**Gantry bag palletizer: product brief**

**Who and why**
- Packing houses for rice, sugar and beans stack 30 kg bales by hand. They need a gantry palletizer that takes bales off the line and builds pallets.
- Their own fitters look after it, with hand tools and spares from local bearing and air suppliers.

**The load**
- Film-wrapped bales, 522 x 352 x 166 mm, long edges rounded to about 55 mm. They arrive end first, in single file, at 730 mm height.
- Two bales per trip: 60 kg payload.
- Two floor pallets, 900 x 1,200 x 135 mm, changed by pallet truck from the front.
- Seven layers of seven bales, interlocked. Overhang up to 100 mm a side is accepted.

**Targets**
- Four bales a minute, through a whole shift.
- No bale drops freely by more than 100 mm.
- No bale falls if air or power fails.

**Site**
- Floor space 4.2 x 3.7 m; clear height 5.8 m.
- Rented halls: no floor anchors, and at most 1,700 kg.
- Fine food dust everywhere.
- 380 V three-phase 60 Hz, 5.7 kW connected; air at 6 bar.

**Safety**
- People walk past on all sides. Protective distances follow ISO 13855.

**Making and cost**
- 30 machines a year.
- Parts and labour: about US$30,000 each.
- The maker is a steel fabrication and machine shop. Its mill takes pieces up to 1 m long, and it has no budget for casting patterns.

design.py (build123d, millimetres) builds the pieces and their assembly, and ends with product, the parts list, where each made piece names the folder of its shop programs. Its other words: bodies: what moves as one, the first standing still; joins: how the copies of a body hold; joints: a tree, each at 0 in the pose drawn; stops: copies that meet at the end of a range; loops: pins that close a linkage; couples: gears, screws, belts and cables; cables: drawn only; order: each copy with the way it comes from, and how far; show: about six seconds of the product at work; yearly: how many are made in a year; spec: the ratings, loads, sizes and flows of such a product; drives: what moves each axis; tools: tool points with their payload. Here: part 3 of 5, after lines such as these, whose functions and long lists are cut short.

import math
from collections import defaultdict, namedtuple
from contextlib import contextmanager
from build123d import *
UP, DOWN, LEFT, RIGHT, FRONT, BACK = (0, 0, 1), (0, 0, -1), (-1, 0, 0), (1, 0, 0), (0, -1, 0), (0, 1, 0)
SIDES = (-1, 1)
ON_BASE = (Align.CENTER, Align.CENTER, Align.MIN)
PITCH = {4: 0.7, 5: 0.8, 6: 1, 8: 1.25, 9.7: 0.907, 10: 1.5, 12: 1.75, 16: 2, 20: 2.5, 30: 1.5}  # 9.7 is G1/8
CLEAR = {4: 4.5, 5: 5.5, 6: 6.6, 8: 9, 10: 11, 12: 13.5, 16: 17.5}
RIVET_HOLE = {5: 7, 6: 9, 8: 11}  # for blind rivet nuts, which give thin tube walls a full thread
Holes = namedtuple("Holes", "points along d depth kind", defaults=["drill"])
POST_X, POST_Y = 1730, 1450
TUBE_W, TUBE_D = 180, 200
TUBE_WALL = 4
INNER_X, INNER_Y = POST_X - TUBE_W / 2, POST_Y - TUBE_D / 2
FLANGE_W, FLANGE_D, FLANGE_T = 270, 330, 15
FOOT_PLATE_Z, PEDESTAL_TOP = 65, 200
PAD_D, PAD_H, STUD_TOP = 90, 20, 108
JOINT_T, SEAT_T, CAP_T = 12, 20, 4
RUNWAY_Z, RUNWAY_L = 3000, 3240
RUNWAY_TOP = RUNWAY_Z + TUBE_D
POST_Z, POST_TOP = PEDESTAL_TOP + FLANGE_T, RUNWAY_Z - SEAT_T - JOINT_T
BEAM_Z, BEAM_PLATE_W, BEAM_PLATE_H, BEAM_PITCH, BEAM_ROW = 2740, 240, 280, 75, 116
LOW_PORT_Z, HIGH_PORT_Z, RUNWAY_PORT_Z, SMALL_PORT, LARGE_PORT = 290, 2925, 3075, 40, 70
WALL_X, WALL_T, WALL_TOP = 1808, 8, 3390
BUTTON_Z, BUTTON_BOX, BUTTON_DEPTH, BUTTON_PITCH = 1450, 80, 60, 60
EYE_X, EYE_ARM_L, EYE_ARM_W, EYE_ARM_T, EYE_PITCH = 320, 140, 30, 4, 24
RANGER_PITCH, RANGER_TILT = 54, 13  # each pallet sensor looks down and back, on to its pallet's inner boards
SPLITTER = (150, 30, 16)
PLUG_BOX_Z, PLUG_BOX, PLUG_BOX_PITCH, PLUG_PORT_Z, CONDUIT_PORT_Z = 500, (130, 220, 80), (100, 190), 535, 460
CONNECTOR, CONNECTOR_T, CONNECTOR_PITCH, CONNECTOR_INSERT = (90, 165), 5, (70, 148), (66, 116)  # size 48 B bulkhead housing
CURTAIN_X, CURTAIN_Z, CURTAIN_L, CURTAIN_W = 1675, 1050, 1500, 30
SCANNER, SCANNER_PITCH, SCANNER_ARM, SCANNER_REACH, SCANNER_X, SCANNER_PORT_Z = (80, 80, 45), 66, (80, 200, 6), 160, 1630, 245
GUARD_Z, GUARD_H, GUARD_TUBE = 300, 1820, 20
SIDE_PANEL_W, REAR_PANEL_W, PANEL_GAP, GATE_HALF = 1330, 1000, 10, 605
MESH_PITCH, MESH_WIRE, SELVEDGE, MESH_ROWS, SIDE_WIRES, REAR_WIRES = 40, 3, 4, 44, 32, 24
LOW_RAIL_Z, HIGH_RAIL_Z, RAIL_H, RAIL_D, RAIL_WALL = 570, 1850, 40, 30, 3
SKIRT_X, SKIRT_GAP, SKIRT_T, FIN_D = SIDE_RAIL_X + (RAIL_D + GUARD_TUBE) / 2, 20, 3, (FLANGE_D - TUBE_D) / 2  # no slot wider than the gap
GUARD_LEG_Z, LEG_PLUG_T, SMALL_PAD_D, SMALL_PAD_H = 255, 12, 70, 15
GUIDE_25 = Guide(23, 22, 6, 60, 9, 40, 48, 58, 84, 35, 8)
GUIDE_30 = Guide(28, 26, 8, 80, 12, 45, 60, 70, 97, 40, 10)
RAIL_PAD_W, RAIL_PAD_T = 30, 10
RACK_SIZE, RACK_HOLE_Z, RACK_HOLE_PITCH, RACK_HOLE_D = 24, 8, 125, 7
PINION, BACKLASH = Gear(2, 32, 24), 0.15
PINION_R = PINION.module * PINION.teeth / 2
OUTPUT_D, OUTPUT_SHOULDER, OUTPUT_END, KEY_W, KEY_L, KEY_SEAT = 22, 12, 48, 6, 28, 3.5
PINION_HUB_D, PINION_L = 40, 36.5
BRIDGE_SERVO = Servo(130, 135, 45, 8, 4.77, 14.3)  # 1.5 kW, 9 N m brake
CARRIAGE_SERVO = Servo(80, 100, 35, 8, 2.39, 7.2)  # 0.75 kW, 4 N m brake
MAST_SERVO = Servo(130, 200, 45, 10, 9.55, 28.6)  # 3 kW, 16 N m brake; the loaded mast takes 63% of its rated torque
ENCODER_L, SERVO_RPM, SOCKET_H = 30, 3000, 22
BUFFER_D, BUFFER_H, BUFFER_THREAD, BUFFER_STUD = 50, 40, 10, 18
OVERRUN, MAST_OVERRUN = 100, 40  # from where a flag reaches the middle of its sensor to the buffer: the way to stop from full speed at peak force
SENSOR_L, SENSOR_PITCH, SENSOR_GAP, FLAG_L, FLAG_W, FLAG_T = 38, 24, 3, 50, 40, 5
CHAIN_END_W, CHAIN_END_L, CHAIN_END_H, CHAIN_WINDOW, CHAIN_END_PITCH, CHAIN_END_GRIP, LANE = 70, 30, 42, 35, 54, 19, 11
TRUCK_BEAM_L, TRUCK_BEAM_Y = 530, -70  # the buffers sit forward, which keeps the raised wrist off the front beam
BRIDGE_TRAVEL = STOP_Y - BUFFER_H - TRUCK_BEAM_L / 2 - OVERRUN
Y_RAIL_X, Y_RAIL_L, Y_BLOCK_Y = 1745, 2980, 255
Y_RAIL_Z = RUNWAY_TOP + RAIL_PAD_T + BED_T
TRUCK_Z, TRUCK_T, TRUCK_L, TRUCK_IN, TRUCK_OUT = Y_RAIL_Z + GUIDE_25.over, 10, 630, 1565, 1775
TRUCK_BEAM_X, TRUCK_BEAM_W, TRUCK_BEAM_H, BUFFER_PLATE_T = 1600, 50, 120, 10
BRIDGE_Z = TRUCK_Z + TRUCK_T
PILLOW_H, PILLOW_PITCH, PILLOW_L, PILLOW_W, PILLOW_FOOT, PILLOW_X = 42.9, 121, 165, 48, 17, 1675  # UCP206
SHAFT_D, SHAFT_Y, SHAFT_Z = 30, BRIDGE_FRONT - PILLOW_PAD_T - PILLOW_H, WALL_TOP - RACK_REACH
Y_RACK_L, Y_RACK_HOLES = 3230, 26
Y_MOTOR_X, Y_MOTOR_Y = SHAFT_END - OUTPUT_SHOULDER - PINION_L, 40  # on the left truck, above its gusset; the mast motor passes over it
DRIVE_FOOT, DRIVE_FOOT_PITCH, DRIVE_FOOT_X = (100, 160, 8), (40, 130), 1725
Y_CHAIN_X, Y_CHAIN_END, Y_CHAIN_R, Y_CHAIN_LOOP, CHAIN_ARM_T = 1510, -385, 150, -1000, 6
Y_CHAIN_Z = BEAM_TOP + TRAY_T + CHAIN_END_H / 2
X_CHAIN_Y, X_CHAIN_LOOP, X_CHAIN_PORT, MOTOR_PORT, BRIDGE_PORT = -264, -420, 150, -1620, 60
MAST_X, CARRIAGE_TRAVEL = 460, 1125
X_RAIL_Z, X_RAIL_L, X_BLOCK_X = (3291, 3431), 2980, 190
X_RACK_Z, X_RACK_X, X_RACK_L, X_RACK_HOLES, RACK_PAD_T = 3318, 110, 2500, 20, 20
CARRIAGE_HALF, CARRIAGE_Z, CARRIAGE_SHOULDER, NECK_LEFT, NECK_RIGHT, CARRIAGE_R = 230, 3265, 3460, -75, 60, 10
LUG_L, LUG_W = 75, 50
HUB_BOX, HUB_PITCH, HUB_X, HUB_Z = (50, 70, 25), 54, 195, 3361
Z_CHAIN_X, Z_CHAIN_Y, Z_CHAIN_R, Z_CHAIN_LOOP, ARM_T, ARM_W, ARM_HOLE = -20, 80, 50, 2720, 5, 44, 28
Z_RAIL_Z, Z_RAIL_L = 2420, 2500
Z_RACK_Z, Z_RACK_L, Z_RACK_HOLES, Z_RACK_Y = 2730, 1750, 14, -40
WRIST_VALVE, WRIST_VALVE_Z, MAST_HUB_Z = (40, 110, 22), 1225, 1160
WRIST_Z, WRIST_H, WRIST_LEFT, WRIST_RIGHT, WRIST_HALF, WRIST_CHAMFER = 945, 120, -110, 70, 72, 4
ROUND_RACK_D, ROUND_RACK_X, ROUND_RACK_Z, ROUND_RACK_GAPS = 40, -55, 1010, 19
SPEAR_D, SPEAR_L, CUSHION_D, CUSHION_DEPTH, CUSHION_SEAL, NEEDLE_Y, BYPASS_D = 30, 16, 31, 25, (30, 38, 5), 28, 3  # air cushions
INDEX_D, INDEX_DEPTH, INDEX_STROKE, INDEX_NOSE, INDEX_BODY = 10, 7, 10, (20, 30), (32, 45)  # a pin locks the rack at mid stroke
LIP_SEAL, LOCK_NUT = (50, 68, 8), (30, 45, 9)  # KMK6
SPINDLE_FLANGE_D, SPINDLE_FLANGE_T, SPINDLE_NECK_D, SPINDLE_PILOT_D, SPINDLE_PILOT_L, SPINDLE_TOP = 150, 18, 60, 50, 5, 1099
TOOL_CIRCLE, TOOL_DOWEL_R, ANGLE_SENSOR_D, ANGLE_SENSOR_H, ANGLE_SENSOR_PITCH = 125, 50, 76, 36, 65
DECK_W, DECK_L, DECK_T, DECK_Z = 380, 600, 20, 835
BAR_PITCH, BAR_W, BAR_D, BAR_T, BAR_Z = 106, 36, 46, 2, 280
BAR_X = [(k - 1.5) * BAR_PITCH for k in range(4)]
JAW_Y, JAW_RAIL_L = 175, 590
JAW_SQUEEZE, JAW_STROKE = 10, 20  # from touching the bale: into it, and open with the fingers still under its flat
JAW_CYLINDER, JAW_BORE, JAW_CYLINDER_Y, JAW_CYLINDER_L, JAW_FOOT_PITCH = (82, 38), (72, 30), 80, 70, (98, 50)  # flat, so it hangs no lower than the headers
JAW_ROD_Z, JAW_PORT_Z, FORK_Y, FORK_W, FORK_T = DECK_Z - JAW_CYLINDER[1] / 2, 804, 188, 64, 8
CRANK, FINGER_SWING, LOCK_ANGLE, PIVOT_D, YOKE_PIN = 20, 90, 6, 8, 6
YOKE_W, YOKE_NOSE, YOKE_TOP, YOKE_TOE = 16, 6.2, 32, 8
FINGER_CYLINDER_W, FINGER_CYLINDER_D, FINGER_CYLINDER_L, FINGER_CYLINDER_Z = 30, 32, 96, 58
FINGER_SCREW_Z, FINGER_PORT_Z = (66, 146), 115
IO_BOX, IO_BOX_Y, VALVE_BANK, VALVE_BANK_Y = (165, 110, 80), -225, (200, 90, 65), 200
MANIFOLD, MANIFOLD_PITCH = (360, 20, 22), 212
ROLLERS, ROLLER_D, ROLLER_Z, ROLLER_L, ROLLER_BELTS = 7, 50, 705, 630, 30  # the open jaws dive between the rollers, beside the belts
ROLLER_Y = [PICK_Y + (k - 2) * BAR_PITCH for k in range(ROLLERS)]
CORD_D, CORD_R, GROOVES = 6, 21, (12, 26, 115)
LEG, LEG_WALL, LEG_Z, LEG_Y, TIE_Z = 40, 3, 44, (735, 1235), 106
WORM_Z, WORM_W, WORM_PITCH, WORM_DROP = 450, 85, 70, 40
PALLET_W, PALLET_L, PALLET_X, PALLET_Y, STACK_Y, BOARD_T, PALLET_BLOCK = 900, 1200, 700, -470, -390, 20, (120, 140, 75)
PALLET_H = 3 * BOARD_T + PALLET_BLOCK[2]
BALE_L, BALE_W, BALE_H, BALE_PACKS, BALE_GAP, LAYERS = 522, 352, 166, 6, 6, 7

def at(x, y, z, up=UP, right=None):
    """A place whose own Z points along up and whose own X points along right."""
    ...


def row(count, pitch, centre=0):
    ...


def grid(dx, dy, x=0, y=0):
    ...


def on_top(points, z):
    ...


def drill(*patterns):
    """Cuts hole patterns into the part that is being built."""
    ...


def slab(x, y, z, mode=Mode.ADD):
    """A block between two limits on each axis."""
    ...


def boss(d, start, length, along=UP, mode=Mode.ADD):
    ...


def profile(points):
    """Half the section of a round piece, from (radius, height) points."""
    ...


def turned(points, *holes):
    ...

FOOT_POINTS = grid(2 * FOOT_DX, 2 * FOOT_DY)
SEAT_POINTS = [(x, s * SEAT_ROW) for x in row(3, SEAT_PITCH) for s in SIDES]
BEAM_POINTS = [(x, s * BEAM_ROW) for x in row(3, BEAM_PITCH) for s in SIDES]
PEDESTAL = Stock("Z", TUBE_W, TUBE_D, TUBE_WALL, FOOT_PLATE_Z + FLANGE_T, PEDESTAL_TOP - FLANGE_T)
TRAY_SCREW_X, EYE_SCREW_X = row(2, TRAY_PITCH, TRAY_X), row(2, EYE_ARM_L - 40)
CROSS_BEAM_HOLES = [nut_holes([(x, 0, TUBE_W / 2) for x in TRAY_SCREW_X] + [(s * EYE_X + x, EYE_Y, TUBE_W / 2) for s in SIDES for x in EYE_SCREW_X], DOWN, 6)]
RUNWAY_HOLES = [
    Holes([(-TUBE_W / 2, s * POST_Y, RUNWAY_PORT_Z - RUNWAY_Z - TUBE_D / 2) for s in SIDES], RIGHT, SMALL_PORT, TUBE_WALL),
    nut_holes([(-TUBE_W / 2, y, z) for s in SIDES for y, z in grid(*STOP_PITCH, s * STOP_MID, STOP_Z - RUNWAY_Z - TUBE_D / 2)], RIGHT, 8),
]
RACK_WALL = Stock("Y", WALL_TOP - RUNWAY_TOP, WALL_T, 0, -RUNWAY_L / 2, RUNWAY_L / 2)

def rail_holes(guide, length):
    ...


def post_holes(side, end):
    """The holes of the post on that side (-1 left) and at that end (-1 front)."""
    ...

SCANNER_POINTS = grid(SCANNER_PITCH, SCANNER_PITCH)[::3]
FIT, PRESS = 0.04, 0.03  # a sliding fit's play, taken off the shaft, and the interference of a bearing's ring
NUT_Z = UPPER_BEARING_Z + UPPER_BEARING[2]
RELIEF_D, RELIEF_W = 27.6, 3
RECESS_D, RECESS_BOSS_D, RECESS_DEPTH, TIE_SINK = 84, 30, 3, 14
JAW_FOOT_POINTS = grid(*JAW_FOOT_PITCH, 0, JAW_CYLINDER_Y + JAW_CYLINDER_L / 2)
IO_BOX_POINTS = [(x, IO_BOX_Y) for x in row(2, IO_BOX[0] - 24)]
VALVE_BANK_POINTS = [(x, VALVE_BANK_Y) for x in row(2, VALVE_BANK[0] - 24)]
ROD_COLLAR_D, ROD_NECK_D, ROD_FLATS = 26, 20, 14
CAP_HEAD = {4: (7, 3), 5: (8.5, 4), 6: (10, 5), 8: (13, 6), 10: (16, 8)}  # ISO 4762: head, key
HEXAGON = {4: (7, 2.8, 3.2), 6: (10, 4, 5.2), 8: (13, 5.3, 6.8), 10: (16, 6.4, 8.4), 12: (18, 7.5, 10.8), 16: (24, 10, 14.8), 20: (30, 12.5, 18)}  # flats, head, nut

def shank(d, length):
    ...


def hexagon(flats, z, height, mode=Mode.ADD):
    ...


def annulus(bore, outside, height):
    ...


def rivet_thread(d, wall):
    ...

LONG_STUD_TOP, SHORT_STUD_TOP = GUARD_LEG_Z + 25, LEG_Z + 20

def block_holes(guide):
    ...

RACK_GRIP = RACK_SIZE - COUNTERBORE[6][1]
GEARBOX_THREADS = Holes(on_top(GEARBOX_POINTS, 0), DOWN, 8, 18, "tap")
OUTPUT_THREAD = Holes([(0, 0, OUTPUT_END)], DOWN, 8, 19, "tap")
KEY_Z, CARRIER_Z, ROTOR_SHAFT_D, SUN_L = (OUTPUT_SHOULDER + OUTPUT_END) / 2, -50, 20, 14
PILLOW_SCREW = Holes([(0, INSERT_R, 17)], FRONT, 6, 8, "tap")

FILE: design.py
def make_buffer():
    with BuildPart() as part:
        boss(BUFFER_D, (0, 0, 0), BUFFER_H)
        fillet(part.edges().sort_by(Axis.Z)[-1], 5)
        boss(BUFFER_THREAD, (0, 0, 0), BUFFER_STUD, DOWN)
    return part.part


def housing(size, points, screw, grip, sockets=(), r=4):
    """A bought box on z = 0 whose screws sit in wells, with round sockets given as (start, way)."""
    with BuildPart() as part:
        with BuildSketch():
            RectangleRounded(*size[:2], r)
        extrude(amount=size[2])
        for start, way in sockets:
            boss(12, start, 8, way)
        drill(Holes(on_top(points, size[2]), DOWN, CLEAR[screw], size[2]), Holes(on_top(points, size[2]), DOWN, CAP_HEAD[screw][0] + 1, size[2] - grip))
    return part.part


SENSOR_POINTS, SENSOR_SOCKET = [(x, 0) for x in row(2, SENSOR_PITCH)], ((0, SENSOR_L / 2, SENSOR_L / 2), BACK)
PHOTOCELL, PHOTOCELL_POINTS, PHOTOCELL_SOCKET = (36, 20, 30), [(x, 0) for x in row(2, EYE_PITCH)], ((0, 10, 15), BACK)
RANGER_POINTS, RANGER_HEAD, RANGER_SOCKET = [(x, 0) for x in row(2, RANGER_PITCH)], (26, 30, 50), ((13, 6, 30), RIGHT)
SPLITTER_POINTS, SPLITTER_SOCKETS = [(x, 0) for x in EYE_SCREW_X], [((-66, 0, SPLITTER[2]), UP)] + [((x, SPLITTER[1] / 2, 9), BACK) for x in (-20, 20)]
SCANNER_SOCKET = ((0, -SCANNER[1] / 2, 20), FRONT)
HUB_POINTS, HUB_SOCKETS = [(0, y) for y in row(2, HUB_PITCH)], [(p, UP) for p in on_top(grid(26, 24), HUB_BOX[2])]
WRIST_VALVE_POINTS = [(0, y) for y in row(2, WRIST_VALVE[1] - 20)]
WRIST_VALVE_PORTS = [((x, s * WRIST_VALVE[1] / 2, 11), (0, s, 0)) for s in (1, -1) for x in (-9, 9)] + [((-WRIST_VALVE[0] / 2, y, 11), LEFT) for y in (20, -10)]
IO_BOX_SOCKETS = [((x, IO_BOX[1] / 2, 25), BACK) for x in (-60, -30, 30, 60)]
VALVE_BANK_PORTS = [((s * VALVE_BANK[0] / 2, y, 20), (s, 0, 0)) for s in SIDES for y in row(4, 20)] + [((x, -VALVE_BANK[1] / 2, 25), FRONT) for x in (-50, 80)]
MANIFOLD_OUTLETS = [((x + dx, 0, MANIFOLD[2]), UP) for x in BAR_X for dx in (0, 14)]
MANIFOLD_INLETS = [((s * MANIFOLD[0] / 2, 0, 11), (s, 0, 0)) for s in SIDES]
BUTTON_POINTS = grid(BUTTON_PITCH, BUTTON_PITCH)[::3]
CHAIN_END_POINTS = [(x, 0) for x in row(2, CHAIN_END_PITCH)]
CONVEYOR_BOX, CONVEYOR_BOX_THREADS = (70, 110, 45), Holes([(0, y, 0) for y in row(2, WORM_PITCH)], UP, 8, 18, "tap")


def make_overtravel_sensor():
    return housing((SENSOR_L,) * 3, SENSOR_POINTS, 5, 26, [SENSOR_SOCKET])


def make_photocell():
    return housing(PHOTOCELL, PHOTOCELL_POINTS, 4, 10, [PHOTOCELL_SOCKET], 3)


def make_pallet_sensor():
    """The head swivels on its foot, and looks out through the lens on its end."""
    with BuildPart() as part:
        slab(row(2, RANGER_PITCH + 12), row(2, RANGER_HEAD[1]), (0, 10))
        with Locations(Pos(Z=5) * Rot(X=-RANGER_TILT)):
            Box(*RANGER_HEAD, align=ON_BASE)
            Cylinder(10, RANGER_HEAD[2] + 2, align=ON_BASE)
        boss(12, RANGER_SOCKET[0], 8, RANGER_SOCKET[1])
        drill(Holes(on_top(RANGER_POINTS, 10), DOWN, CLEAR[4], 10))
    return part.part


def make_sensor_splitter():
    return housing(SPLITTER, SPLITTER_POINTS, 6, 10, SPLITTER_SOCKETS)


def make_safety_scanner():
    """The beam sweeps level, through the conical window."""
    with BuildPart() as part:
        add(housing(SCANNER, SCANNER_POINTS, 5, 10, [SCANNER_SOCKET], 5))
        revolve(profile([(0, SCANNER[2]), (26, SCANNER[2]), (34, 85), (34, 95), (0, 95)]), Axis.Z)
    return part.part


def make_bus_hub():
    return housing(HUB_BOX, HUB_POINTS, 5, 10, HUB_SOCKETS)


def make_wrist_valve():
    return housing(WRIST_VALVE, WRIST_VALVE_POINTS, 5, 10, WRIST_VALVE_PORTS)


def make_input_box():
    return housing(IO_BOX, [(x, 0) for x, _ in IO_BOX_POINTS], 5, 10, IO_BOX_SOCKETS, 5)


def make_valve_terminal():
    with BuildPart() as part:
        add(housing((*VALVE_BANK[:2], 35), [(x, 0) for x, _ in VALVE_BANK_POINTS], 5, 10, VALVE_BANK_PORTS))
        for x in row(6, 25):
            slab(row(2, 22, x), row(2, VALVE_BANK[1] - 6), (35, VALVE_BANK[2]))
    return part.part


def make_air_manifold():
    return housing(MANIFOLD, [(x, 0) for x in row(2, MANIFOLD_PITCH)], 5, 15, MANIFOLD_OUTLETS + MANIFOLD_INLETS, 2)


def make_stop_box():
    return housing((BUTTON_BOX, BUTTON_BOX, BUTTON_DEPTH), BUTTON_POINTS, 5, 10, r=6)


def make_stop_button():
    return turned([(0, 0), (15, 0), (15, 10), (11, 10), (11, 18), (20, 20), (20, 28), (14, 33), (0, 35)])


PLUG_ROOM = 40
CONNECTOR_THREADS = Holes(on_top(grid(*CONNECTOR_PITCH), PLUG_BOX[2]), DOWN, 6, 14, "tap")


def make_connector_box():
    with BuildPart() as part:
        add(housing(PLUG_BOX, grid(*PLUG_BOX_PITCH), 6, 10, r=8))
        slab(row(2, 84), row(2, 160), (0, PLUG_ROOM), Mode.SUBTRACT)
        slab(*[row(2, size + 1) for size in CONNECTOR_INSERT], (0, PLUG_BOX[2]), Mode.SUBTRACT)
        drill(CONNECTOR_THREADS)
    return part.part


def make_supply_connector():
    """The cabinet's plug goes into the collar; the robot's cables end on the back of the insert."""
    w, l = CONNECTOR_INSERT
    with BuildPart() as part:
        with BuildSketch():
            RectangleRounded(*CONNECTOR, 6)
        extrude(amount=CONNECTOR_T)
        with BuildSketch(Plane.XY.offset(CONNECTOR_T)):
            RectangleRounded(w + 12, l + 12, 8)
            RectangleRounded(w + 4, l + 4, 4, mode=Mode.SUBTRACT)
            with Locations((w / 2 + 1, l / 3)):
                Rectangle(4, 6)  # coding key
        extrude(amount=35)
        slab(row(2, w), row(2, l), (PLUG_ROOM - PLUG_BOX[2], 0))
        for y in row(6, 18):  # modules: motors (two), encoders, 24 V and bus, safety, air
            slab(row(2, w - 8), row(2, 15, y), (CONNECTOR_T, 28))
        drill(Holes(on_top(grid(*CONNECTOR_PITCH), CONNECTOR_T), DOWN, CLEAR[6], CONNECTOR_T))
    return part.part


def make_light_curtain():
    with BuildPart() as part:
        slab(row(2, CURTAIN_W), row(2, CURTAIN_L), (0, CURTAIN_W))
        slab(row(2, CURTAIN_W - 10), row(2, CURTAIN_L + 36), (0, 4))
        drill(Holes([(0, y, 4) for y in row(2, CURTAIN_L + 20)], DOWN, CLEAR[5], 4))
    return part.part


def make_chain_end():
    with BuildPart() as part:
        add(housing((CHAIN_END_W, CHAIN_END_L, CHAIN_END_H), CHAIN_END_POINTS, 6, CHAIN_END_GRIP, r=2))
        slab(row(2, CHAIN_WINDOW), row(2, CHAIN_END_L), row(2, CHAIN_WINDOW, CHAIN_END_H / 2), Mode.SUBTRACT)
    return part.part


def mesh(wires, frame_w):
    """Welded mesh in the XY plane with heavier selvedge wires, cropped to the inside of its frame."""
    xs, ys, r = row(wires, MESH_PITCH), row(MESH_ROWS, MESH_PITCH), MESH_WIRE / 2
    tall, wide = GUARD_H - 2 * GUARD_TUBE, frame_w - 2 * GUARD_TUBE
    radius = lambda place, places: SELVEDGE / 2 if place in (places[0], places[-1]) else r
    with BuildPart() as part:
        add([Solid.make_cylinder(radius(x, xs), tall, Plane((x, -tall / 2, r + 0.02), z_dir=BACK, x_dir=UP)) for x in xs]
            + [Solid.make_cylinder(radius(y, ys), wide, Plane((-wide / 2, y, -r), z_dir=RIGHT, x_dir=DOWN)) for y in ys])
    return part.part


def make_side_mesh():
    return mesh(SIDE_WIRES, SIDE_PANEL_W)


def make_rear_mesh():
    return mesh(REAR_WIRES, REAR_PANEL_W)


def bearing_cone(bore, outside, width):
    return turned([(bore / 2, 0), (bore / 2 + 6.5, 0), (outside / 2 - 2.5, 4), (outside / 2 - 7, width), (bore / 2, width)])


def bearing_cup(bore, outside, width):
    return turned([(outside / 2 - 2.47, 4), (outside / 2, 4), (outside / 2, width), (outside / 2 - 6.97, width)])


def make_lip_seal():
    return annulus(*LIP_SEAL)


def make_lock_nut():
    bore, outside, height = LOCK_NUT
    with BuildPart() as part:
        add(annulus(*LOCK_NUT))
        with PolarLocations(outside / 2, 4):
            Box(4, 5, 2 * height, mode=Mode.SUBTRACT)
    return part.part


def make_wrist_encoder():
    with BuildPart() as part:
        revolve(profile([(24, 0), (ANGLE_SENSOR_D / 2, 0), (ANGLE_SENSOR_D / 2, 8), (27, 8), (27, 28), (6, 28), (6, ANGLE_SENSOR_H), (0, ANGLE_SENSOR_H), (0, 15), (24, 15)]), Axis.Z)
        drill(Holes([(x, 0, 8) for x in row(2, ANGLE_SENSOR_PITCH)], DOWN, CLEAR[4], 8))
    return part.part


def make_encoder_magnet():
    with BuildPart() as part:
        revolve(profile([*shank(6, 8), (0, 0)]), Axis.Z)
        hexagon(19, 0, 4)
    return part.part


FITTING_H = 30


def make_flow_control():
    with BuildPart() as part:
        revolve(profile([*shank(9.7, 7), (7, 0), (7, 18), (5.5, 20), (5.5, FITTING_H), (0, FITTING_H)]), Axis.Z)
        hexagon(15, 0, 7)
        drill(Holes([(0, 0, FITTING_H)], DOWN, 5, FITTING_H + 7))
    return part.part


def make_cushion_seal():
    """Free, its outer lip is 1 mm larger than its seat."""
    bore, seat_d, height = CUSHION_SEAL
    return annulus(bore, seat_d + 1, height)


def make_cushion_needle():
    r = BYPASS_D / 2 - 0.1
    with BuildPart() as part:
        revolve(profile([(0, -17), (r - 0.4, -17), (r, -15), (r, -7), (2.5, -7), (2.5, 0), (4, 0), (4, RECESS_DEPTH), (0, RECESS_DEPTH)]), Axis.Z)
        hexagon(3, 0.5, RECESS_DEPTH, Mode.SUBTRACT)
    return part.part


INDEX_PORT, INDEX_PISTON_Z = ((0, INDEX_BODY[0] / 2, 25), BACK), 8


def make_index_cylinder():
    """Its shoulder is on z = 0, and its threaded nose points to -Z."""
    with BuildPart() as part:
        boss(INDEX_NOSE[0], (0, 0, 0), INDEX_NOSE[1], DOWN)
        hexagon(INDEX_BODY[0], 0, 8)
        boss(INDEX_BODY[0], (0, 0, 0), INDEX_BODY[1])
        boss(12, (0, INDEX_BODY[0] / 2 - 2, INDEX_PORT[0][2]), 10, BACK)
        boss(20, (0, 0, INDEX_PISTON_Z), INDEX_STROKE + 8, UP, Mode.SUBTRACT)
        boss(INDEX_D + 0.02, (0, 0, INDEX_PISTON_Z), INDEX_PISTON_Z + INDEX_NOSE[1], DOWN, Mode.SUBTRACT)
    return part.part


def make_index_pin():
    """Its tapered nose draws the rack the last millimetre home."""
    r, tip = (INDEX_D - FIT) / 2, WRIST_LEFT - ROUND_RACK_X + ROUND_RACK_D / 2 - INDEX_DEPTH
    return turned([(0, tip), (r - 1, tip), (r, tip + 3), (r, INDEX_PISTON_Z), (9.95, INDEX_PISTON_Z), (9.95, INDEX_PISTON_Z + 8), (0, INDEX_PISTON_Z + 8)])


JAW_PISTON_Y, JAW_PISTON_T = JAW_CYLINDER_Y + 10 + JAW_SQUEEZE, 12
JAW_PORTS = [((JAW_CYLINDER[0] / 2, y, JAW_PORT_Z), RIGHT) for y in row(2, 28, JAW_CYLINDER_Y + JAW_CYLINDER_L / 2)]


def make_jaw_cylinder():
    with BuildPart() as part:
        with BuildSketch(Plane((0, JAW_CYLINDER_Y, JAW_ROD_Z), x_dir=RIGHT, z_dir=BACK)):
            RectangleRounded(*JAW_CYLINDER, 1)
        extrude(amount=JAW_CYLINDER_L)
        slab(row(2, JAW_FOOT_PITCH[0] + 16), (JAW_CYLINDER_Y, JAW_CYLINDER_Y + JAW_CYLINDER_L), (DECK_Z - 6, DECK_Z))
        for start, way in JAW_PORTS:
            boss(10, start, 8, way)
        with BuildSketch(Plane((0, JAW_PISTON_Y - JAW_SQUEEZE, JAW_ROD_Z), x_dir=RIGHT, z_dir=BACK)):
            SlotOverall(*JAW_BORE)
        extrude(amount=JAW_SQUEEZE + JAW_STROKE + JAW_PISTON_T, mode=Mode.SUBTRACT)
        boss(16.06, (0, JAW_PISTON_Y, JAW_ROD_Z), JAW_CYLINDER_L, BACK, Mode.SUBTRACT)
        drill(Holes(on_top(JAW_FOOT_POINTS, DECK_Z), DOWN, CLEAR[6], 6))
    return part.part


def make_jaw_rod():
    """Along Z, with its oval piston; two collars take the jaw's fork between them."""
    a, b, collar, neck = FORK_Y - FORK_T - 0.1, FORK_Y + 0.1, ROD_COLLAR_D / 2, ROD_NECK_D / 2
    with BuildPart() as part:
        revolve(profile([(0, JAW_PISTON_Y), (8, JAW_PISTON_Y), (8, a - 8), (collar, a - 8), (collar, a), (neck, a), (neck, b), (collar, b), (collar, b + 8), (0, b + 8)]), Axis.Z)
        for s in SIDES:
            slab((s * ROD_FLATS / 2, s * collar), row(2, ROD_COLLAR_D), (a, b), Mode.SUBTRACT)
        with BuildSketch(Plane.XY.offset(JAW_PISTON_Y)):
            SlotOverall(*[size - 0.1 for size in JAW_BORE])
        extrude(amount=JAW_PISTON_T)
    return part.part


FINGER_STROKE, FINGER_PISTON_Z, FINGER_PISTON_T = 2 * CRANK, FINGER_CYLINDER_Z + 18, 10
FINGER_CYLINDER_THREADS = [Holes([(0, s * FINGER_CYLINDER_D / 2, z) for z in FINGER_SCREW_Z], (0, -s, 0), 5, 9, "tap") for s in SIDES]
FINGER_CYLINDER_PORT = Holes([(0, FINGER_CYLINDER_D / 2, FINGER_PORT_Z - 7)], FRONT, 5, 3, "tap")
ELBOW_MOUTH = (0, 19, 13)
ROD_END = YOKE_TOP - CRANK


def make_finger_cylinder():
    """About the rod's axis, with z = 0 at the finger's pivot."""
    with BuildPart() as part:
        with BuildSketch(Plane.XY.offset(FINGER_CYLINDER_Z)):
            RectangleRounded(FINGER_CYLINDER_W, FINGER_CYLINDER_D, 3)
        extrude(amount=FINGER_CYLINDER_L)
        boss(25, (0, 0, FINGER_PISTON_Z), FINGER_STROKE + FINGER_PISTON_T, UP, Mode.SUBTRACT)
        boss(10.06, (0, 0, FINGER_PISTON_Z), 30, DOWN, Mode.SUBTRACT)
        drill(*FINGER_CYLINDER_THREADS, FINGER_CYLINDER_PORT)
    return part.part


def make_elbow():
    with BuildPart() as part:
        boss(5, (0, 0, 0), FINGER_CYLINDER_PORT.depth, DOWN)
        boss(12, (0, 0, 0), 20)
        boss(10, ELBOW_MOUTH, ELBOW_MOUTH[1], FRONT)
    return part.part


def make_finger_rod():
    top = FINGER_PISTON_Z + FINGER_PISTON_T
    return turned([(0, ROD_END - 11), (4, ROD_END - 11), (4, ROD_END), (5, ROD_END), (5, FINGER_PISTON_Z), (12.45, FINGER_PISTON_Z), (12.45, top), (0, top)])


AXLE_THREADS = [Holes([(0, 0, 0)], UP, 8, 18, "tap"), Holes([(0, 0, ROLLER_L)], DOWN, 8, 18, "tap")]


def cord_groove(z):
    """The section of a round belt's groove, to be turned out of a wheel."""
    with BuildSketch(Plane.XZ) as groove:
        with Locations((CORD_R + 5, z)):
            SlotCenterToCenter(10, CORD_D + 0.04)
    return groove.sketch


def make_roller():
    r, head = ROLLER_D / 2, GROOVES[-1] + 12
    with BuildPart() as part:
        revolve(profile([(7.53, 3), (r, 3), (r, ROLLER_L - 3), (7.53, ROLLER_L - 3), (7.53, ROLLER_L - 20), (r - 1.5, ROLLER_L - 20), (r - 1.5, head), (7.53, head)]), Axis.Z)
        for z in GROOVES:
            revolve(cord_groove(z), Axis.Z, mode=Mode.SUBTRACT)
    return part.part


def make_roller_axle():
    return turned([(0, 0), (10, 0), (10, 2.9), (7.5, 2.9), (7.5, ROLLER_L - 2.9), (10, ROLLER_L - 2.9), (10, ROLLER_L), (0, ROLLER_L)], *AXLE_THREADS)


def round_belt(centres):
    with BuildPart() as part:
        with BuildLine() as path:
            for s in SIDES:
                Line((-centres / 2, s * CORD_R), (centres / 2, s * CORD_R))
                ThreePointArc((s * centres / 2, CORD_R), (s * (centres / 2 + CORD_R), 0), (s * centres / 2, -CORD_R))
        with BuildSketch(Plane((0, CORD_R, 0), z_dir=RIGHT)):
            Circle(CORD_D / 2)
        sweep(path=path.wire())
    return part.part


DRIVE_SPAN = Vector(0, ROLLER_Y[0] - LEG_Y[0], ROLLER_Z - WORM_Z)

WORM_THREADS = Holes([(0, y, 0) for y in row(2, WORM_PITCH)], UP, 8, 18, "tap")
WORM_SHAFT_D, WORM_FLAT, WORM_TERMINAL = 18, 7.5, (-150, -WORM_DROP - 35, -42)
CORD_PULLEY_SCREW = Holes([(ROLLER_D / 2, 0, -13)], LEFT, 6, 17, "tap")


def make_roller_belt():
    return round_belt(BAR_PITCH)


def make_drive_belt():
    return round_belt(DRIVE_SPAN.length)


def make_worm_gearmotor():
    """Its mounting face is z = 0 and its output runs along +Z; the motor points along -X."""
    axis = (-WORM_DROP, WORM_W / 2)
    with BuildPart() as part:
        with BuildSketch():
            with Locations((0, -10)):
                RectangleRounded(100, 120, 12)
        extrude(amount=WORM_W)
        boss(70, (-50, *axis), 15, LEFT)
        with BuildSketch(Plane((-65, *axis), x_dir=UP, z_dir=LEFT)):
            Circle(58)
            with PolarLocations(58, 20):
                Rectangle(18, 4)
        extrude(amount=140)
        boss(140, (-205, *axis), 65, LEFT)
        fillet(part.edges().sort_by(Axis.X)[0], 18)
        slab((-185, -115), (WORM_TERMINAL[1], WORM_TERMINAL[1] + 70), (-55, 0))
        boss(WORM_SHAFT_D + 0.06, (0, 0, WORM_W), 50, DOWN, Mode.SUBTRACT)
        boss(60, (0, 0, 29.95), 25.1, UP, Mode.SUBTRACT)
        drill(WORM_THREADS)
    return part.part


def make_worm_wheel():
    r = WORM_SHAFT_D / 2
    with BuildPart() as part:
        revolve(profile([(0, 30), (29, 30), (29, 55), (r, 55), (r, GROOVES[-1] + 8), (0, GROOVES[-1] + 8)]), Axis.Z)
        slab((WORM_FLAT, r), row(2, WORM_SHAFT_D), (GROOVES[-1] - 20, GROOVES[-1] + 8), Mode.SUBTRACT)
    return part.part


def make_cord_pulley():
    with BuildPart() as part:
        add(turned([(WORM_SHAFT_D / 2 + 0.01, -22), (ROLLER_D / 2, -22), (ROLLER_D / 2, 8), (WORM_SHAFT_D / 2 + 0.01, 8)], CORD_PULLEY_SCREW))
        revolve(cord_groove(0), Axis.Z, mode=Mode.SUBTRACT)
    return part.part


def make_conveyor_box():
    with BuildPart() as part:
        with BuildSketch():
            RectangleRounded(*CONVEYOR_BOX[:2], 6)
        extrude(amount=CONVEYOR_BOX[2])
        drill(CONVEYOR_BOX_THREADS)
    return part.part


# ================================================================ the work: pallets and bales

def make_pallet():
    w, l, h = PALLET_BLOCK
    xs, ys = row(3, (PALLET_W - w) / 2), row(3, (PALLET_L - l) / 2)
    with BuildPart() as part:
        for x in xs:
            slab(row(2, w, x), row(2, PALLET_L), (0, BOARD_T))
            for y in ys:
                slab(row(2, w, x), row(2, l, y), (BOARD_T, BOARD_T + h))
        for y in ys:
            slab(row(2, PALLET_W), row(2, l, y), (BOARD_T + h, PALLET_H - BOARD_T))
        for x in [*row(4, 135), *(s * x for s in SIDES for x in (320, 410))]:
            slab(row(2, 80, x), row(2, PALLET_L), (PALLET_H - BOARD_T, PALLET_H))
    return part.part


def make_bale():
    pack, middle = BALE_L / BALE_PACKS, (0, 0, BALE_H / 2)
    with BuildPart() as part:
        with BuildSketch(Plane(middle, x_dir=BACK, z_dir=RIGHT)):
            RectangleRounded(BALE_W, BALE_H, 55)
        extrude(amount=BALE_L / 2, both=True)
        with BuildSketch():
            RectangleRounded(BALE_L - 12, BALE_W - 38, 38)
            with GridLocations(pack, 0, BALE_PACKS, 1):
                RectangleRounded(pack - 2, BALE_W - 2, 38)
        extrude(amount=BALE_H, mode=Mode.INTERSECT)
        with BuildSketch(Plane(middle, x_dir=RIGHT, z_dir=FRONT)):
            RectangleRounded(BALE_L + 4, BALE_H + 4, 50)
        extrude(amount=BALE_W, both=True, mode=Mode.INTERSECT)
    return part.part

# ================================================================ what each piece is made of, or bought as

WHITE, YELLOW, GREY, DARK, BLUE = "#eeeef4 paint", "#e0a51e paint", "#8d8fa3 paint", "#2e2e3e paint", "#23407c paint"
STEEL, ALUMINIUM, STAINLESS, ACETAL = "mild steel S235", "aluminium 6061-T6", "stainless steel 304", "acetal (POM)"
PIECES = {}


def made(material, finish, *names, **more):
    for name in names:
        PIECES[name] = {"folder": name.lower().replace(" ", "_"), "material": material, "finish": finish, **more}


def bought(name, as_sold, grams, finish, material="steel", threads=(), **more):
    PIECES[name] = {"bought": as_sold, "grams": grams, "finish": finish, "material": material, **more}
    if threads:
        PIECES[name]["threads"] = list(threads)


def male(d, start, end):
    return [{"male": True, "d": d, "pitch": PITCH[d], "from": [0, 0, start], "to": [0, 0, end]}]


def female(*patterns):
    return [{"male": False, "d": h.d, "pitch": PITCH[h.d], "from": list(p), "to": list(Vector(p) + Vector(h.along) * h.depth)} for h in patterns for p in h.points]


made(STEEL, WHITE, "Foot plate", "Pedestal tube", "Post flange", "Front left post", "Front right post", "Rear left post", "Rear right post", "Post cap", "Beam pad",
     "Beam flange", "Cross beam", "Runway", "Runway seat", "Runway cap", "Rack wall", "Runway pad", "Stop plate", "Stop block", "Flag", "Cable tray",
     "Bridge beam", "Fascia", "Bridge cap", "Drive plate", "Drive foot", "Bridge pad", "Rack pad", "Pillow pad", "Truck plate", "Truck beam", "Buffer plate", "Truck gusset", "Lug", "Chain arm", "Scanner arm",
     "Foot fin", "Pedestal fin")
made(STEEL, YELLOW, "Guard stile", "Side guard bar", "Rear guard bar", "Side rail", "Rear rail", "Short rail", "Rail cleat", "Guard leg", "Leg plug", "Side skirt", "Fence bar", "Fence post")
made(STEEL, GREY, "Left side", "Right side", "Backstop", "Front leg", "Rear leg", "Cross tie", "Long tie", "Photocell arm",
     "Stay", "Stay plate", "Stay shoe", "Side guide", "Guide arm", "Guide foot")
made(STEEL, DARK, "Mast", "Mast foot", "Mast cap", "Mast arm")
made(STEEL, "zinc steel", "Chain shelf", "Loop arm", "Lock sleeve")
made(STEEL, "steel", "Rail strip", "Rack strip")
made("steel C45", "blackened steel", "Round rack", "Rocker stud")
made("steel C45", "zinc steel", "Spindle", threads=male(30, NUT_Z + RELIEF_W - 1, SPINDLE_TOP))
made("alloy steel 42CrMo4", "blackened steel", "Shaft pinion", "Drive pinion", "Bridge pinion", "Wrist pinion")
made(ALUMINIUM, "aluminium", "Carriage plate", "Cheek", "Stop bar", "Barrel", "Piston", "End cap", "Deck", "Finger")
made(ALUMINIUM, "#9c8a64 anodised aluminium", "Wrist housing", "Wrist cover")
made("phosphor bronze", "bronze", "Rack bush", "Rocker")
made(ACETAL, "#d4d2d0 plastic", "Jaw pad")
made("brass C360", "brass", "Yoke")
made(STAINLESS, "stainless steel", "Cross shaft", "Jaw header", "Jaw fork", "Jaw bar")
for twin, of, finish in (("Mast flag", "Flag", DARK), ("Mast lug", "Lug", DARK), ("Conveyor plug", "Leg plug", GREY), ("Rear scanner arm", "Scanner arm", GREY)):
    PIECES[twin] = {**PIECES[of], "finish": finish}

bought("Foot pad", "levelling foot M20 with 90 mm pad", 160, "black rubber", "PA6-GF30")
bought("Foot stud", "levelling foot M20 with 90 mm pad", 220, "zinc steel", threads=male(20, PAD_H + 8, STUD_TOP))
bought("Guard foot pad", "levelling foot M12x260 with 70 mm pad", 80, "black rubber", "PA6-GF30")
bought("Guard foot stud", "levelling foot M12x260 with 70 mm pad", 240, "zinc steel", threads=male(12, SMALL_PAD_H + 8, LONG_STUD_TOP))
bought("Conveyor foot", "levelling foot M12x50 with 50 mm pad", 110, "blackened steel", threads=male(12, 18, SHORT_STUD_TOP))
for name, length, size, kg_per_m in (("Runway rail", Y_RAIL_L, 25, 3.2), ("Bridge rail", X_RAIL_L, 25, 3.2), ("Jaw rail", JAW_RAIL_L, 25, 3.2), ("Mast rail", Z_RAIL_L, 30, 4.5)):
    bought(name, f"linear guide profile rail HGR{size} x {length}, hardened and ground", round(length * kg_per_m), "steel")
for name, guide, length in (("Runway bed", GUIDE_25, Y_RAIL_L), ("Bridge bed", GUIDE_25, X_RAIL_L), ("Mast bed", GUIDE_30, Z_RAIL_L)):
    bought(name, f"steel-filled epoxy levelling resin for a seat {length} long", round(length * guide.width / 300), "#8d8fa3 plastic", "epoxy resin")
bought("Guide block", "linear guide ball bearing block HGH25CA with wipers", 510, "steel", threads=female(block_holes(GUIDE_25)))
bought("Mast block", "linear guide ball bearing block HGH30CA with wipers", 880, "steel", threads=female(block_holes(GUIDE_30)))
for name, length in (("Runway rack", Y_RACK_L), ("Bridge rack", X_RACK_L), ("Mast rack", Z_RACK_L)):
    bought(name, f"gear rack module 2, 24 x 24 x {length}, induction hardened", round(length * 4.05), "blackened steel")
SERVOS = {"Bridge": (BRIDGE_SERVO, "1.5 kW", 4300, 1100, 1600), "Carriage": (CARRIAGE_SERVO, "0.75 kW", 2000, 550, 700), "Mast": (MAST_SERVO, "3 kW", 6900, 1900, 1900)}
for axis, (servo, power, stator_g, rotor_g, brake_g) in SERVOS.items():
    unit = f"servo gearmotor 380 V {power}, {SERVO_RPM} rpm, absolute encoder, 24 V brake, planetary gearbox {servo.ratio}:1, IP65"
    bought(f"{axis} gearbox", unit, 2600, "aluminium", threads=female(GEARBOX_THREADS))
    bought(f"{axis} output", unit, 1000, "steel", threads=female(OUTPUT_THREAD))
    bought(f"{axis} motor", unit, stator_g, "black paint", "aluminium")
    bought(f"{axis} rotor", unit, rotor_g, "steel")
    bought(f"{axis} encoder", unit, 250, "red plastic", "PA6-GF30")
    bought(f"{axis} brake", unit, brake_g, "dark grey paint")
bought("Pillow block", "pillow block ball bearing UCP206", 960, BLUE, "cast iron")
bought("Pillow insert", "pillow block ball bearing UCP206", 320, "steel", threads=female(PILLOW_SCREW))
bought("Buffer", "rubber buffer 50 x 40 with M10 stud", 120, "black rubber", "rubber NR", male(BUFFER_THREAD, 0, -BUFFER_STUD))
bought("Drive key", "parallel key DIN 6885 A 6x6x28", 8, "steel")
bought("Wrist key", "parallel key DIN 6885 A 10x8x32", 19, "steel")
bought("End washer", "shaft end washer 8.4 x 28 x 3", 13, "zinc steel")
bought("Heavy washer", "heavy washer DIN 7349 13 x 30 x 6", 27, "zinc steel")
bought("Grooved pin", "grooved pin ISO 8740 8x50", 20, "steel")
bought("Bonded seal", "bonded seal washer M10, 10.7 x 16 x 1.5", 1, "zinc steel")
bought("Earth lug", "crimp ring terminal M6 for 6 mm2", 3, "brass", "brass")
RIVET_NUTS = {(5, TUBE_WALL): "Rivet nut M5", (6, TUBE_WALL): "Rivet nut M6", (8, TUBE_WALL): "Rivet nut M8", (6, RAIL_WALL): "Short rivet nut M6"}
for (d, wall), name in RIVET_NUTS.items():
    bought(name, f"knurled blind rivet nut M{d}, thin head, for a {wall} mm wall", round(d * d / 12), "zinc steel", threads=female(rivet_thread(d, wall)), set=True)
bought("Pivot pin", "grooved clevis pin 8 x 40, hardened stainless", 18, "stainless steel", "stainless steel 420")
for name, hole in (("Small grommet", SMALL_PORT), ("Large grommet", LARGE_PORT), ("Bridge grommet", BRIDGE_PORT), ("Mast grommet", ARM_HOLE), ("Arm grommet", ARM_HOLE)):
    bought(name, f"rubber grommet for a {hole} mm hole", hole // 4, "black rubber", "rubber EPDM")
for name, hole in (("Small diaphragm", SMALL_PORT), ("Large diaphragm", LARGE_PORT)):
    bought(name, f"rubber diaphragm grommet for a {hole} mm hole", hole // 4, "black rubber", "rubber EPDM")
bought("Overtravel sensor", "inductive proximity sensor 24 V, cube with turnable head, 15 mm range", 110, "orange plastic", "PBT-GF30")
bought("Photocell", "diffuse photoelectric sensor 24 V", 30, "black plastic", "ABS")
bought("Pallet sensor", "time-of-flight laser distance sensor 24 V, 5 m, on a swivel foot", 110, "black plastic", "ABS")
bought("Sensor splitter", "passive M12 terminal box for two sensors 24 V, IP67", 110, "black plastic", "PBT-GF30")
bought("Safety scanner", "safety laser scanner sensor 24 V, 270 degrees, 5 m protective field", 800, "yellow paint", "aluminium")
bought("Bus hub", "fieldbus input hub 24 V with M12 sockets, IP67", 130, "grey plastic", "PBT-GF30")
bought("Input box", "fieldbus input module 24 V in an IP65 box", 700, "#d4d2d0 plastic", "PC")
bought("Wrist valve", "proportional pneumatic 5/3 valve 24 V, closed centre, and a 3/2 valve for the index pin, on a sub-base that passes the air on", 330, "#2b7fc4 paint", "aluminium")
bought("Valve terminal", "pneumatic valve terminal 24 V, six valves with pressure switches, pilot checks and a proportional regulator for the jaws", 1400, "#2b7fc4 paint", "aluminium")
bought("Air manifold", "pneumatic distributor strip, two galleries, eight outlets", 330, "aluminium", "aluminium")
bought("Stop box", "emergency stop switch in a box, two contacts 24 V", 220, "#f0c020 plastic", "PC")
bought("Stop button", "emergency stop switch in a box, two contacts 24 V", 30, "red plastic", "PC")
bought("Connector box", "cast connector box, IP65", 1700, "light grey paint", "aluminium", female(CONNECTOR_THREADS))
bought("Supply connector", "modular heavy-duty connector 48 B, keyed supply socket 380 V 16 A with 24 V, encoder, bus and air modules", 700, "grey paint", "aluminium")
bought("Conveyor box", "terminal box 380 V and 24 V, IP65", 300, "#8d8fa3 plastic", "aluminium", female(CONVEYOR_BOX_THREADS))
bought("Light curtain", "safety light curtain sensor 24 V, 1500 mm", 1500, "yellow paint", "aluminium")
bought("Chain end", "cable chain end bracket with strain relief, 35 x 35 inside", 60, "black plastic", "PA6-GF30")
bought("Side mesh", "welded wire mesh 40 x 40 x 3, 1290 x 1780", 6600, "#6f6c68 paint")
bought("Rear mesh", "welded wire mesh 40 x 40 x 3, 960 x 1780", 5000, "#6f6c68 paint")
for name, number, cone_g, cup_g in (("Lower", 32008, 180, 90), ("Upper", 32006, 115, 55)):
    bought(f"{name} cone", f"tapered roller bearing {number}", cone_g, "steel")
    bought(f"{name} cup", f"tapered roller bearing {number}", cup_g, "steel")
bought("Lip seal", "radial shaft seal 50 x 68 x 8", 20, "black rubber", "rubber NBR")
bought("Lock nut", "shaft nut KMK6 with integral lock, M30x1.5", 55, "blackened steel", threads=female(Holes([(0, 0, 0)], UP, 30, LOCK_NUT[2])))
bought("Wrist encoder", "contactless absolute angle encoder 24 V", 140, "black plastic", "aluminium")
bought("Encoder magnet", "screw-in position magnet M6 for the angle sensor", 8, "aluminium", "aluminium", male(6, 0, -8))
bought("Flow control", "push-in air fitting G1/8 with flow control", 25, "#5aa0d0 plastic", "brass", male(9.7, 0, -7))
bought("Cushion seal", "pneumatic cushion seal 30 x 38 x 5 with check lip", 3, "black rubber", "TPU")
bought("Cushion needle", "self-sealing cushion needle M5", 3, "blackened steel", threads=male(5, 0, -7))
bought("Sealing nut", "sealing lock nut M12", 16, "zinc steel", threads=female(Holes([(0, 0, 0)], UP, 12, HEXAGON[12][2])))
INDEX_UNIT = "pneumatic cylinder 20 x 10 with index pin, M20 nose, spring extended"
bought("Index cylinder", INDEX_UNIT, 260, "aluminium", threads=male(INDEX_NOSE[0], 0, -INDEX_NOSE[1]))
bought("Index pin", INDEX_UNIT, 50, "chrome")
JAW_UNIT = "flat pneumatic cylinder 50 x 30, oval piston, foot mounted, with position switches 24 V"
bought("Jaw cylinder", JAW_UNIT, 620, "aluminium", "aluminium")
bought("Jaw rod", JAW_UNIT, 290, "chrome")
FINGER_UNIT = "pneumatic block cylinder 25 x 40, spring extended"
bought("Finger cylinder", FINGER_UNIT, 185, "aluminium", "aluminium", female(*FINGER_CYLINDER_THREADS, FINGER_CYLINDER_PORT))
bought("Finger rod", FINGER_UNIT, 55, "chrome", threads=male(8, ROD_END, ROD_END - 11))
bought("Elbow", "push-in air elbow M5 for 6 mm tube", 10, "black plastic", "brass", male(5, 0, -FINGER_CYLINDER_PORT.depth))
bought("Roller", f"conveyor roller {ROLLER_D} x {ROLLER_L} on ball bearings, grooved", 1200, "zinc steel")
bought("Roller axle", PIECES["Roller"]["bought"], 800, "zinc steel", threads=female(*AXLE_THREADS))
bought("Roller belt", "round belt 6 x 315", 12, "green plastic", "TPU")  # both belts are stretched 9% as fitted
bought("Drive belt", "round belt 6 x 590", 22, "green plastic", "TPU")
bought("Cord pulley", "round belt pulley 42, bore 18", 120, "aluminium", "aluminium", female(CORD_PULLEY_SCREW))
bought("Worm gearmotor", "worm gear motor 380 V 0.25 kW, 10:1, 170 rpm", 7600, BLUE, "aluminium", female(WORM_THREADS))
bought("Worm wheel", "worm gear motor 380 V 0.25 kW, 10:1, 170 rpm", 900, "steel")
bought("Pallet", "wooden pallet 900 x 1200", 22000, "#6b4f3a paint", "pine", prop=True)
bought("Bale", "film-wrapped bale of six 5 kg packs of rice", 30000, "#bdb0aa plastic", "LDPE", prop=True)
PIECES["E-clip"] = {"bought": "DIN6799 6", "finish": "stainless steel"}
PIECES["O-ring"] = {"bought": "ORING 73x3.5", "material": "rubber NBR"}
STANDARD = {"Cap screw": "ISO4762", "Hex bolt": "ISO4017", "Button screw": "ISO7380", "Sunk screw": "ISO10642", "Set screw": "ISO4026", "Nut": "ISO4032", "Dowel": "ISO2338"}

# ================================================================ where each copy sits, in the order of assembly

# Screws on bridge, carriage, mast and gripper, and all set screws, go in with medium threadlocker.

PLACES, BODIES, JOINS, STEPS = defaultdict(list), defaultdict(list), [], [[]]
JOINTS, COUPLES, LOOPS, DRIVES, STOPS = [], [], [], [], []
HERE = Location()


def turned_by(place, way):
    return tuple(round(v, 6) for v in (Rot(*place.orientation) * Pos(way)).position)


def point_of(place, point):
    return tuple(round(v, 3) for v in (place * Pos(point)).position)


def add_copy(body, name, place):
    kind, _, size = name.rpartition(" ")
    if kind in STANDARD:
        PIECES[name] = {"bought": f"{STANDARD[kind]} {size}"}
    PLACES[name].append(place)
    BODIES[body].append(copy := f"{name}-{len(PLACES[name])}")
    return copy


def step(copies, way=None, travel=0, **more):
    STEPS[-1].append({"put": list(copies), **({"from": list(way), "travel": travel} if way else {}), **more})


def put(body, name, places, way=None, travel=60, **more):
    """Copies of one piece that come in together from one side; gives their names, or the one name."""
    one = isinstance(places, Location)
    copies = [add_copy(body, name, place) for place in ([places] if one else places)]
    step(copies, way, travel, **more)
    return copies[0] if one else copies


def put_unit(parts, place, way=None, travel=60):
    """The (body, piece) parts of one bought unit, which share a place."""
    copies = [add_copy(body, name, place) for body, name in parts]
    step(copies, way, travel)
    return copies


def fasten(body, name, place, points, up=UP, deep=0):
    """Screws or nuts at points of that place, driven from the side that up names; deep is how far they sit inside a tube."""
    length = float(name.rpartition("x")[2]) if "x" in name.split()[-1] else 30
    return put(body, name, [place * at(*p, up) for p in points], turned_by(place, up), length + deep + 2)


def join(kind, copy, *others):
    JOINS.extend([copy, other, kind] for other in others)


def weld(body, name, place, way, *to, travel=60):
    """MIG fillet welds in mild steel, TIG in stainless."""
    join("weld", copy := put(body, name, place, way, travel), *to)
    return copy


@contextmanager
def aside(name, way=None, travel=100, **more):
    """What is built on the bench and then fitted as one."""
    STEPS.append([])
    yield
    steps = STEPS.pop()
    STEPS[-1].append({"group": name, "steps": steps})
    step([f"@{name}"], way, travel, **more)


def joint(name, kind, on, where, axis, limits=None, moves=None, **more):
    JOINTS.append({"name": name, "type": kind, "on": on, "moves": moves or name, "at": list(where), "axis": list(axis), **({"range": list(limits)} if limits else {}), **more})


def fit_grommet(body, name, place, host):
    join("snap", put(body, name, place, turned_by(place, UP), 12), host)


def set_nuts(body, host, place, patterns):
    """Sets a rivet nut in each hole of that tube that is drilled for one."""
    for points, along, hole, wall, _ in (holes for holes in patterns if holes.kind == "nut"):
        name, out = RIVET_NUTS[next(d for d in RIVET_HOLE if RIVET_HOLE[d] == hole), wall], tuple(-Vector(along))
        for nut in put(body, name, [place * at(*p, out) for p in points], turned_by(place, out), 20):
            join("crimp", nut, host)


def fit_foot(parts, place, nut, under):
    """A levelling foot, screwed in until the nut on its stud bears under the plate."""
    with aside(f"{parts[0].lower()} {len(PLACES[parts[0]]) + 1}", DOWN, 45):
        put_unit([(F, part) for part in parts], place)
        put(F, nut, place * at(0, 0, under, DOWN), UP, 50)


def fit_rail(body, name, place, guide, length, screw, on=None):
    """A rail on a weldment lies on a bed that is cast on the piece named."""
    if on:
        join("glue", put(body, name.replace("rail", "bed"), place, in_place="poured"), on)
    rail = put(body, name, place, turned_by(place, UP))
    fasten(body, screw, place, [(x, 0, guide.height - guide.sink) for x in rail_holes(guide, length)])
    return rail


def fit_rack(body, name, place, holes, screw):
    """It lies on bare steel, and is set parallel to its rail with a gauge before its screws are tightened."""
    copy = put(body, name, place, turned_by(place, BACK), 30)
    fasten(body, screw, place, [(x, RACK_GRIP, RACK_HOLE_Z) for x in row(holes, RACK_HOLE_PITCH)], BACK)
    return copy


def fit_box(body, name, place, points, grip, screw, deep=0):
    copy = put(body, name, place, turned_by(place, UP), 30)
    fasten(body, screw, place, on_top(points, grip), deep=deep)
    return copy


def fit_buffer(body, place):
    return put(body, "Buffer", place, turned_by(place, UP), BUFFER_STUD + 2)


def in_mesh(origin, axis, toward, gap):
    """The place of a pinion whose teeth fit a rack that lies toward one side and has a tooth gap at the point gap."""
    along = (Vector(gap) - Vector(origin)).dot(Vector(axis).cross(Vector(toward)))
    return at(*origin, axis, toward) * Rot(Z=math.degrees(along / PINION_R) % (360 / PINION.teeth))


def fit_gearmotor(axis, body, output_body, place, turn):
    """A servo gearmotor with its key; turn is the place of its output."""
    servo, name = SERVOS[axis][0], axis.lower()
    parts = [(body, "gearbox"), (body, "motor"), (body, "encoder"), (f"{name} rotor", "rotor"), (body, "brake")]
    copies = [add_copy(b, f"{axis} {part}", place) for b, part in parts] + [add_copy(output_body, f"{axis} output", turn)]
    step(copies)
    put(output_body, "Drive key", turn * at(OUTPUT_D / 2 - KEY_SEAT, 0, KEY_Z, RIGHT, UP), turned_by(turn, RIGHT), 10)
    for moves in (output_body, f"{name} rotor"):
        joint(moves, "hinge", body, point_of(place, (0, 0, -20)), turned_by(place, UP))
    COUPLES.append({"follows": f"{name} rotor", "drive": output_body, "ratio": servo.ratio, "between": [copies[3], copies[-1]], "unit": True})
    force = 0.95 * servo.ratio * 1000 / PINION_R  # the servo drive limits the peak to the 144 N m that the gearbox bears
    DRIVES.append({"joint": name, "by": [copies[1], copies[3]], "rated": round(servo.rated * force, -1), "peak": round(min(servo.peak * force, 4500), -1),
                   "speed": round(SERVO_RPM / 60 / servo.ratio * 2 * math.pi * PINION_R, -1), "brake": True})


def fit_pinion(body, turn):
    pinion = put(body, "Drive pinion", turn * Pos(Z=OUTPUT_SHOULDER), turned_by(turn, UP), 40)
    put(body, "End washer", turn * Pos(Z=OUTPUT_SHOULDER + PINION_L), turned_by(turn, UP), 10)
    fasten(body, "Cap screw M8x20", turn, [(0, 0, OUTPUT_SHOULDER + PINION_L + 3)])
    return pinion


DEGREES_PER_MM = math.degrees(1 / PINION_R)
F, B, C, M = "frame", "bridge", "carriage", "mast"

# ---- Pedestals and posts
POSTS = {}
FRONT_SCANNER_ARM = Pos(SCANNER_X, (FLANGE_D + SCANNER_ARM[1]) / 2 - POST_Y, PEDESTAL_TOP)
for end, row_name in ((-1, "Front"), (1, "Rear")):
    for side, side_name in ((-1, "left"), (1, "right")):
        foot, name = Pos(side * POST_X, end * POST_Y), f"{row_name} {side_name} post"
        with aside(f"{name} pedestal".lower(), UP if POSTS else None):
            sole = put(F, "Foot plate", foot * Pos(Z=FOOT_PLATE_Z))
            tube = weld(F, "Pedestal tube", foot, UP, sole)
            weld(F, "Foot fin", at(side * SKIRT_X - SKIRT_T / 2, end * POST_Y, (SKIRT_GAP + FOOT_PLATE_Z) / 2, RIGHT), DOWN, sole)
            weld(F, "Pedestal fin", at(side * SKIRT_X - SKIRT_T / 2, end * (INNER_Y - FIN_D / 2), (PEDESTAL.start + PEDESTAL.end) / 2, RIGHT), (0, -end, 0), tube)
            weld(F, "Post flange", foot * Pos(Z=PEDESTAL.end), UP, tube)
            for p in FOOT_POINTS:
                fit_foot(("Foot pad", "Foot stud"), foot * Pos(*p), "Nut M20", FOOT_PLATE_Z)
            for s in SIDES:  # the fin parts the inner nuts from the outer ones; the rear left pedestal's inner pair waits for the stay's shoe
                if (side, end, s) != (-1, 1, 1):
                    put(F, "Nut M20", [foot * Pos(x, y, PEDESTAL.start) for x, y in FOOT_POINTS if x * s > 0], path=[[0, 0, 32], [60 * s, 0, 0]])
        with aside(name.lower(), UP):
            POSTS[side, end] = post = put(F, name, foot)
            flange = weld(F, "Post flange", foot * Pos(Z=PEDESTAL_TOP), DOWN, post)
            if (side, end) == (1, -1):
                weld(F, "Scanner arm", FRONT_SCANNER_ARM, BACK, flange)
            weld(F, "Post cap", foot * Pos(Z=POST_TOP), UP, post)
            inward = (-side, 0, 0)
            weld(F, "Beam pad", at(side * INNER_X, end * POST_Y, BEAM_Z, inward), inward, post)
            set_nuts(F, post, foot, post_holes(side, end))
            for size, z in (("Small", LOW_PORT_Z), ("Large", HIGH_PORT_Z)):
                fit_grommet(F, f"{size} {'grommet' if side == end == 1 else 'diaphragm'}", at(side * INNER_X, end * POST_Y, z, inward), post)
        fasten(F, "Hex bolt M16x50", foot, on_top(FOOT_POINTS, POST_Z))
        fasten(F, "Nut M16", foot, on_top(FOOT_POINTS, PEDESTAL.end), DOWN)

# ---- Cross beams and runways
for end, name in ((-1, "front beam"), (1, "rear beam")):
    flanges = [at(side * (INNER_X - SEAT_T), end * POST_Y, BEAM_Z, (-side, 0, 0)) for side in SIDES]
    with aside(name, (0, end, 0), 300):
        beam = put(F, "Cross beam", place := Pos(0, end * POST_Y, BEAM_Z))
        for flange in flanges:
            weld(F, "Beam flange", flange, turned_by(flange, DOWN), beam)
        set_nuts(F, beam, place, CROSS_BEAM_HOLES)
    for flange in flanges:
        fasten(F, "Hex bolt M16x30", flange, on_top(BEAM_POINTS, JOINT_T))

Y_RACKS = []
for side, name in ((-1, "left runway"), (1, "right runway")):
    inward, middle = (-side, 0, 0), Pos(side * POST_X, 0, RUNWAY_Z + TUBE_D / 2) * Rot(Z=90 - 90 * side)
    with aside(name, UP):
        tube = put(F, "Runway", middle)
        for end in SIDES:
            weld(F, "Runway seat", Pos(side * POST_X, end * POST_Y, RUNWAY_Z - SEAT_T), DOWN, tube)
            weld(F, "Runway cap", at(side * POST_X, end * RUNWAY_L / 2, RUNWAY_Z + TUBE_D / 2, (0, end, 0)), (0, end, 0), tube)
            if side > 0:  # the flags of the bridge's overtravel sensor
                weld(F, "Lug", at(INNER_X, end * (BRIDGE_TRAVEL + LUG_W / 2), TRUCK_Z - TRUCK_BEAM_H - SENSOR_L - SENSOR_GAP - LUG_W / 2, inward), inward, tube)
        pad = weld(F, "Runway pad", at(side * Y_RAIL_X, 0, RUNWAY_TOP + RAIL_PAD_T / 2, UP, BACK), UP, tube)
        weld(F, "Rack wall", Pos(side * (WALL_X + WALL_T / 2), 0, RUNWAY_TOP + RACK_WALL.w / 2) * Rot(Z=90 - 90 * side), UP, tube)
        for end in SIDES:
            fit_grommet(F, "Small diaphragm", at(side * INNER_X, end * POST_Y, RUNWAY_PORT_Z, inward), tube)
        set_nuts(F, tube, middle, RUNWAY_HOLES)
        fit_rail(F, "Runway rail", at(side * Y_RAIL_X, 0, Y_RAIL_Z, UP, BACK), GUIDE_25, Y_RAIL_L, "Cap screw M6x20", pad)
        Y_RACKS.append(fit_rack(F, "Runway rack", at(side * WALL_X, 0, WALL_TOP, DOWN, (0, -side, 0)), Y_RACK_HOLES, "Cap screw M6x25"))
    for end in SIDES:
        fasten(F, "Hex bolt M16x30", Pos(side * POST_X, end * POST_Y), on_top(SEAT_POINTS, POST_TOP), DOWN)

# ---- The bridge is welded and fitted out on the floor, then slid on from the front
SHAFT = "cross shaft"
Y_MOTOR, Y_MOTOR_FOOT = at(-Y_MOTOR_X, Y_MOTOR_Y, SHAFT_Z, LEFT, UP), Pos(-DRIVE_FOOT_X, Y_MOTOR_Y, BRIDGE_Z)
Y_SENSOR = at(TRUCK_BEAM_X, TRUCK_BEAM_Y, TRUCK_Z - TRUCK_BEAM_H, DOWN, FRONT)
Y_CHAIN_TOP = Y_CHAIN_Z + 2 * Y_CHAIN_R
SHAFT_PLACE = in_mesh((0, SHAFT_Y, SHAFT_Z), RIGHT, UP, (0, 0, 0))
PILLOWS = [at(x, SHAFT_Y, SHAFT_Z, LEFT if x > 0 else RIGHT, FRONT) for x in row(3, PILLOW_X)]
Y_RANGE = row(2, 2 * (BRIDGE_TRAVEL + OVERRUN), -TRUCK_BEAM_Y)
X_STOP = CARRIAGE_TRAVEL + CARRIAGE_HALF + BUFFER_H + OVERRUN
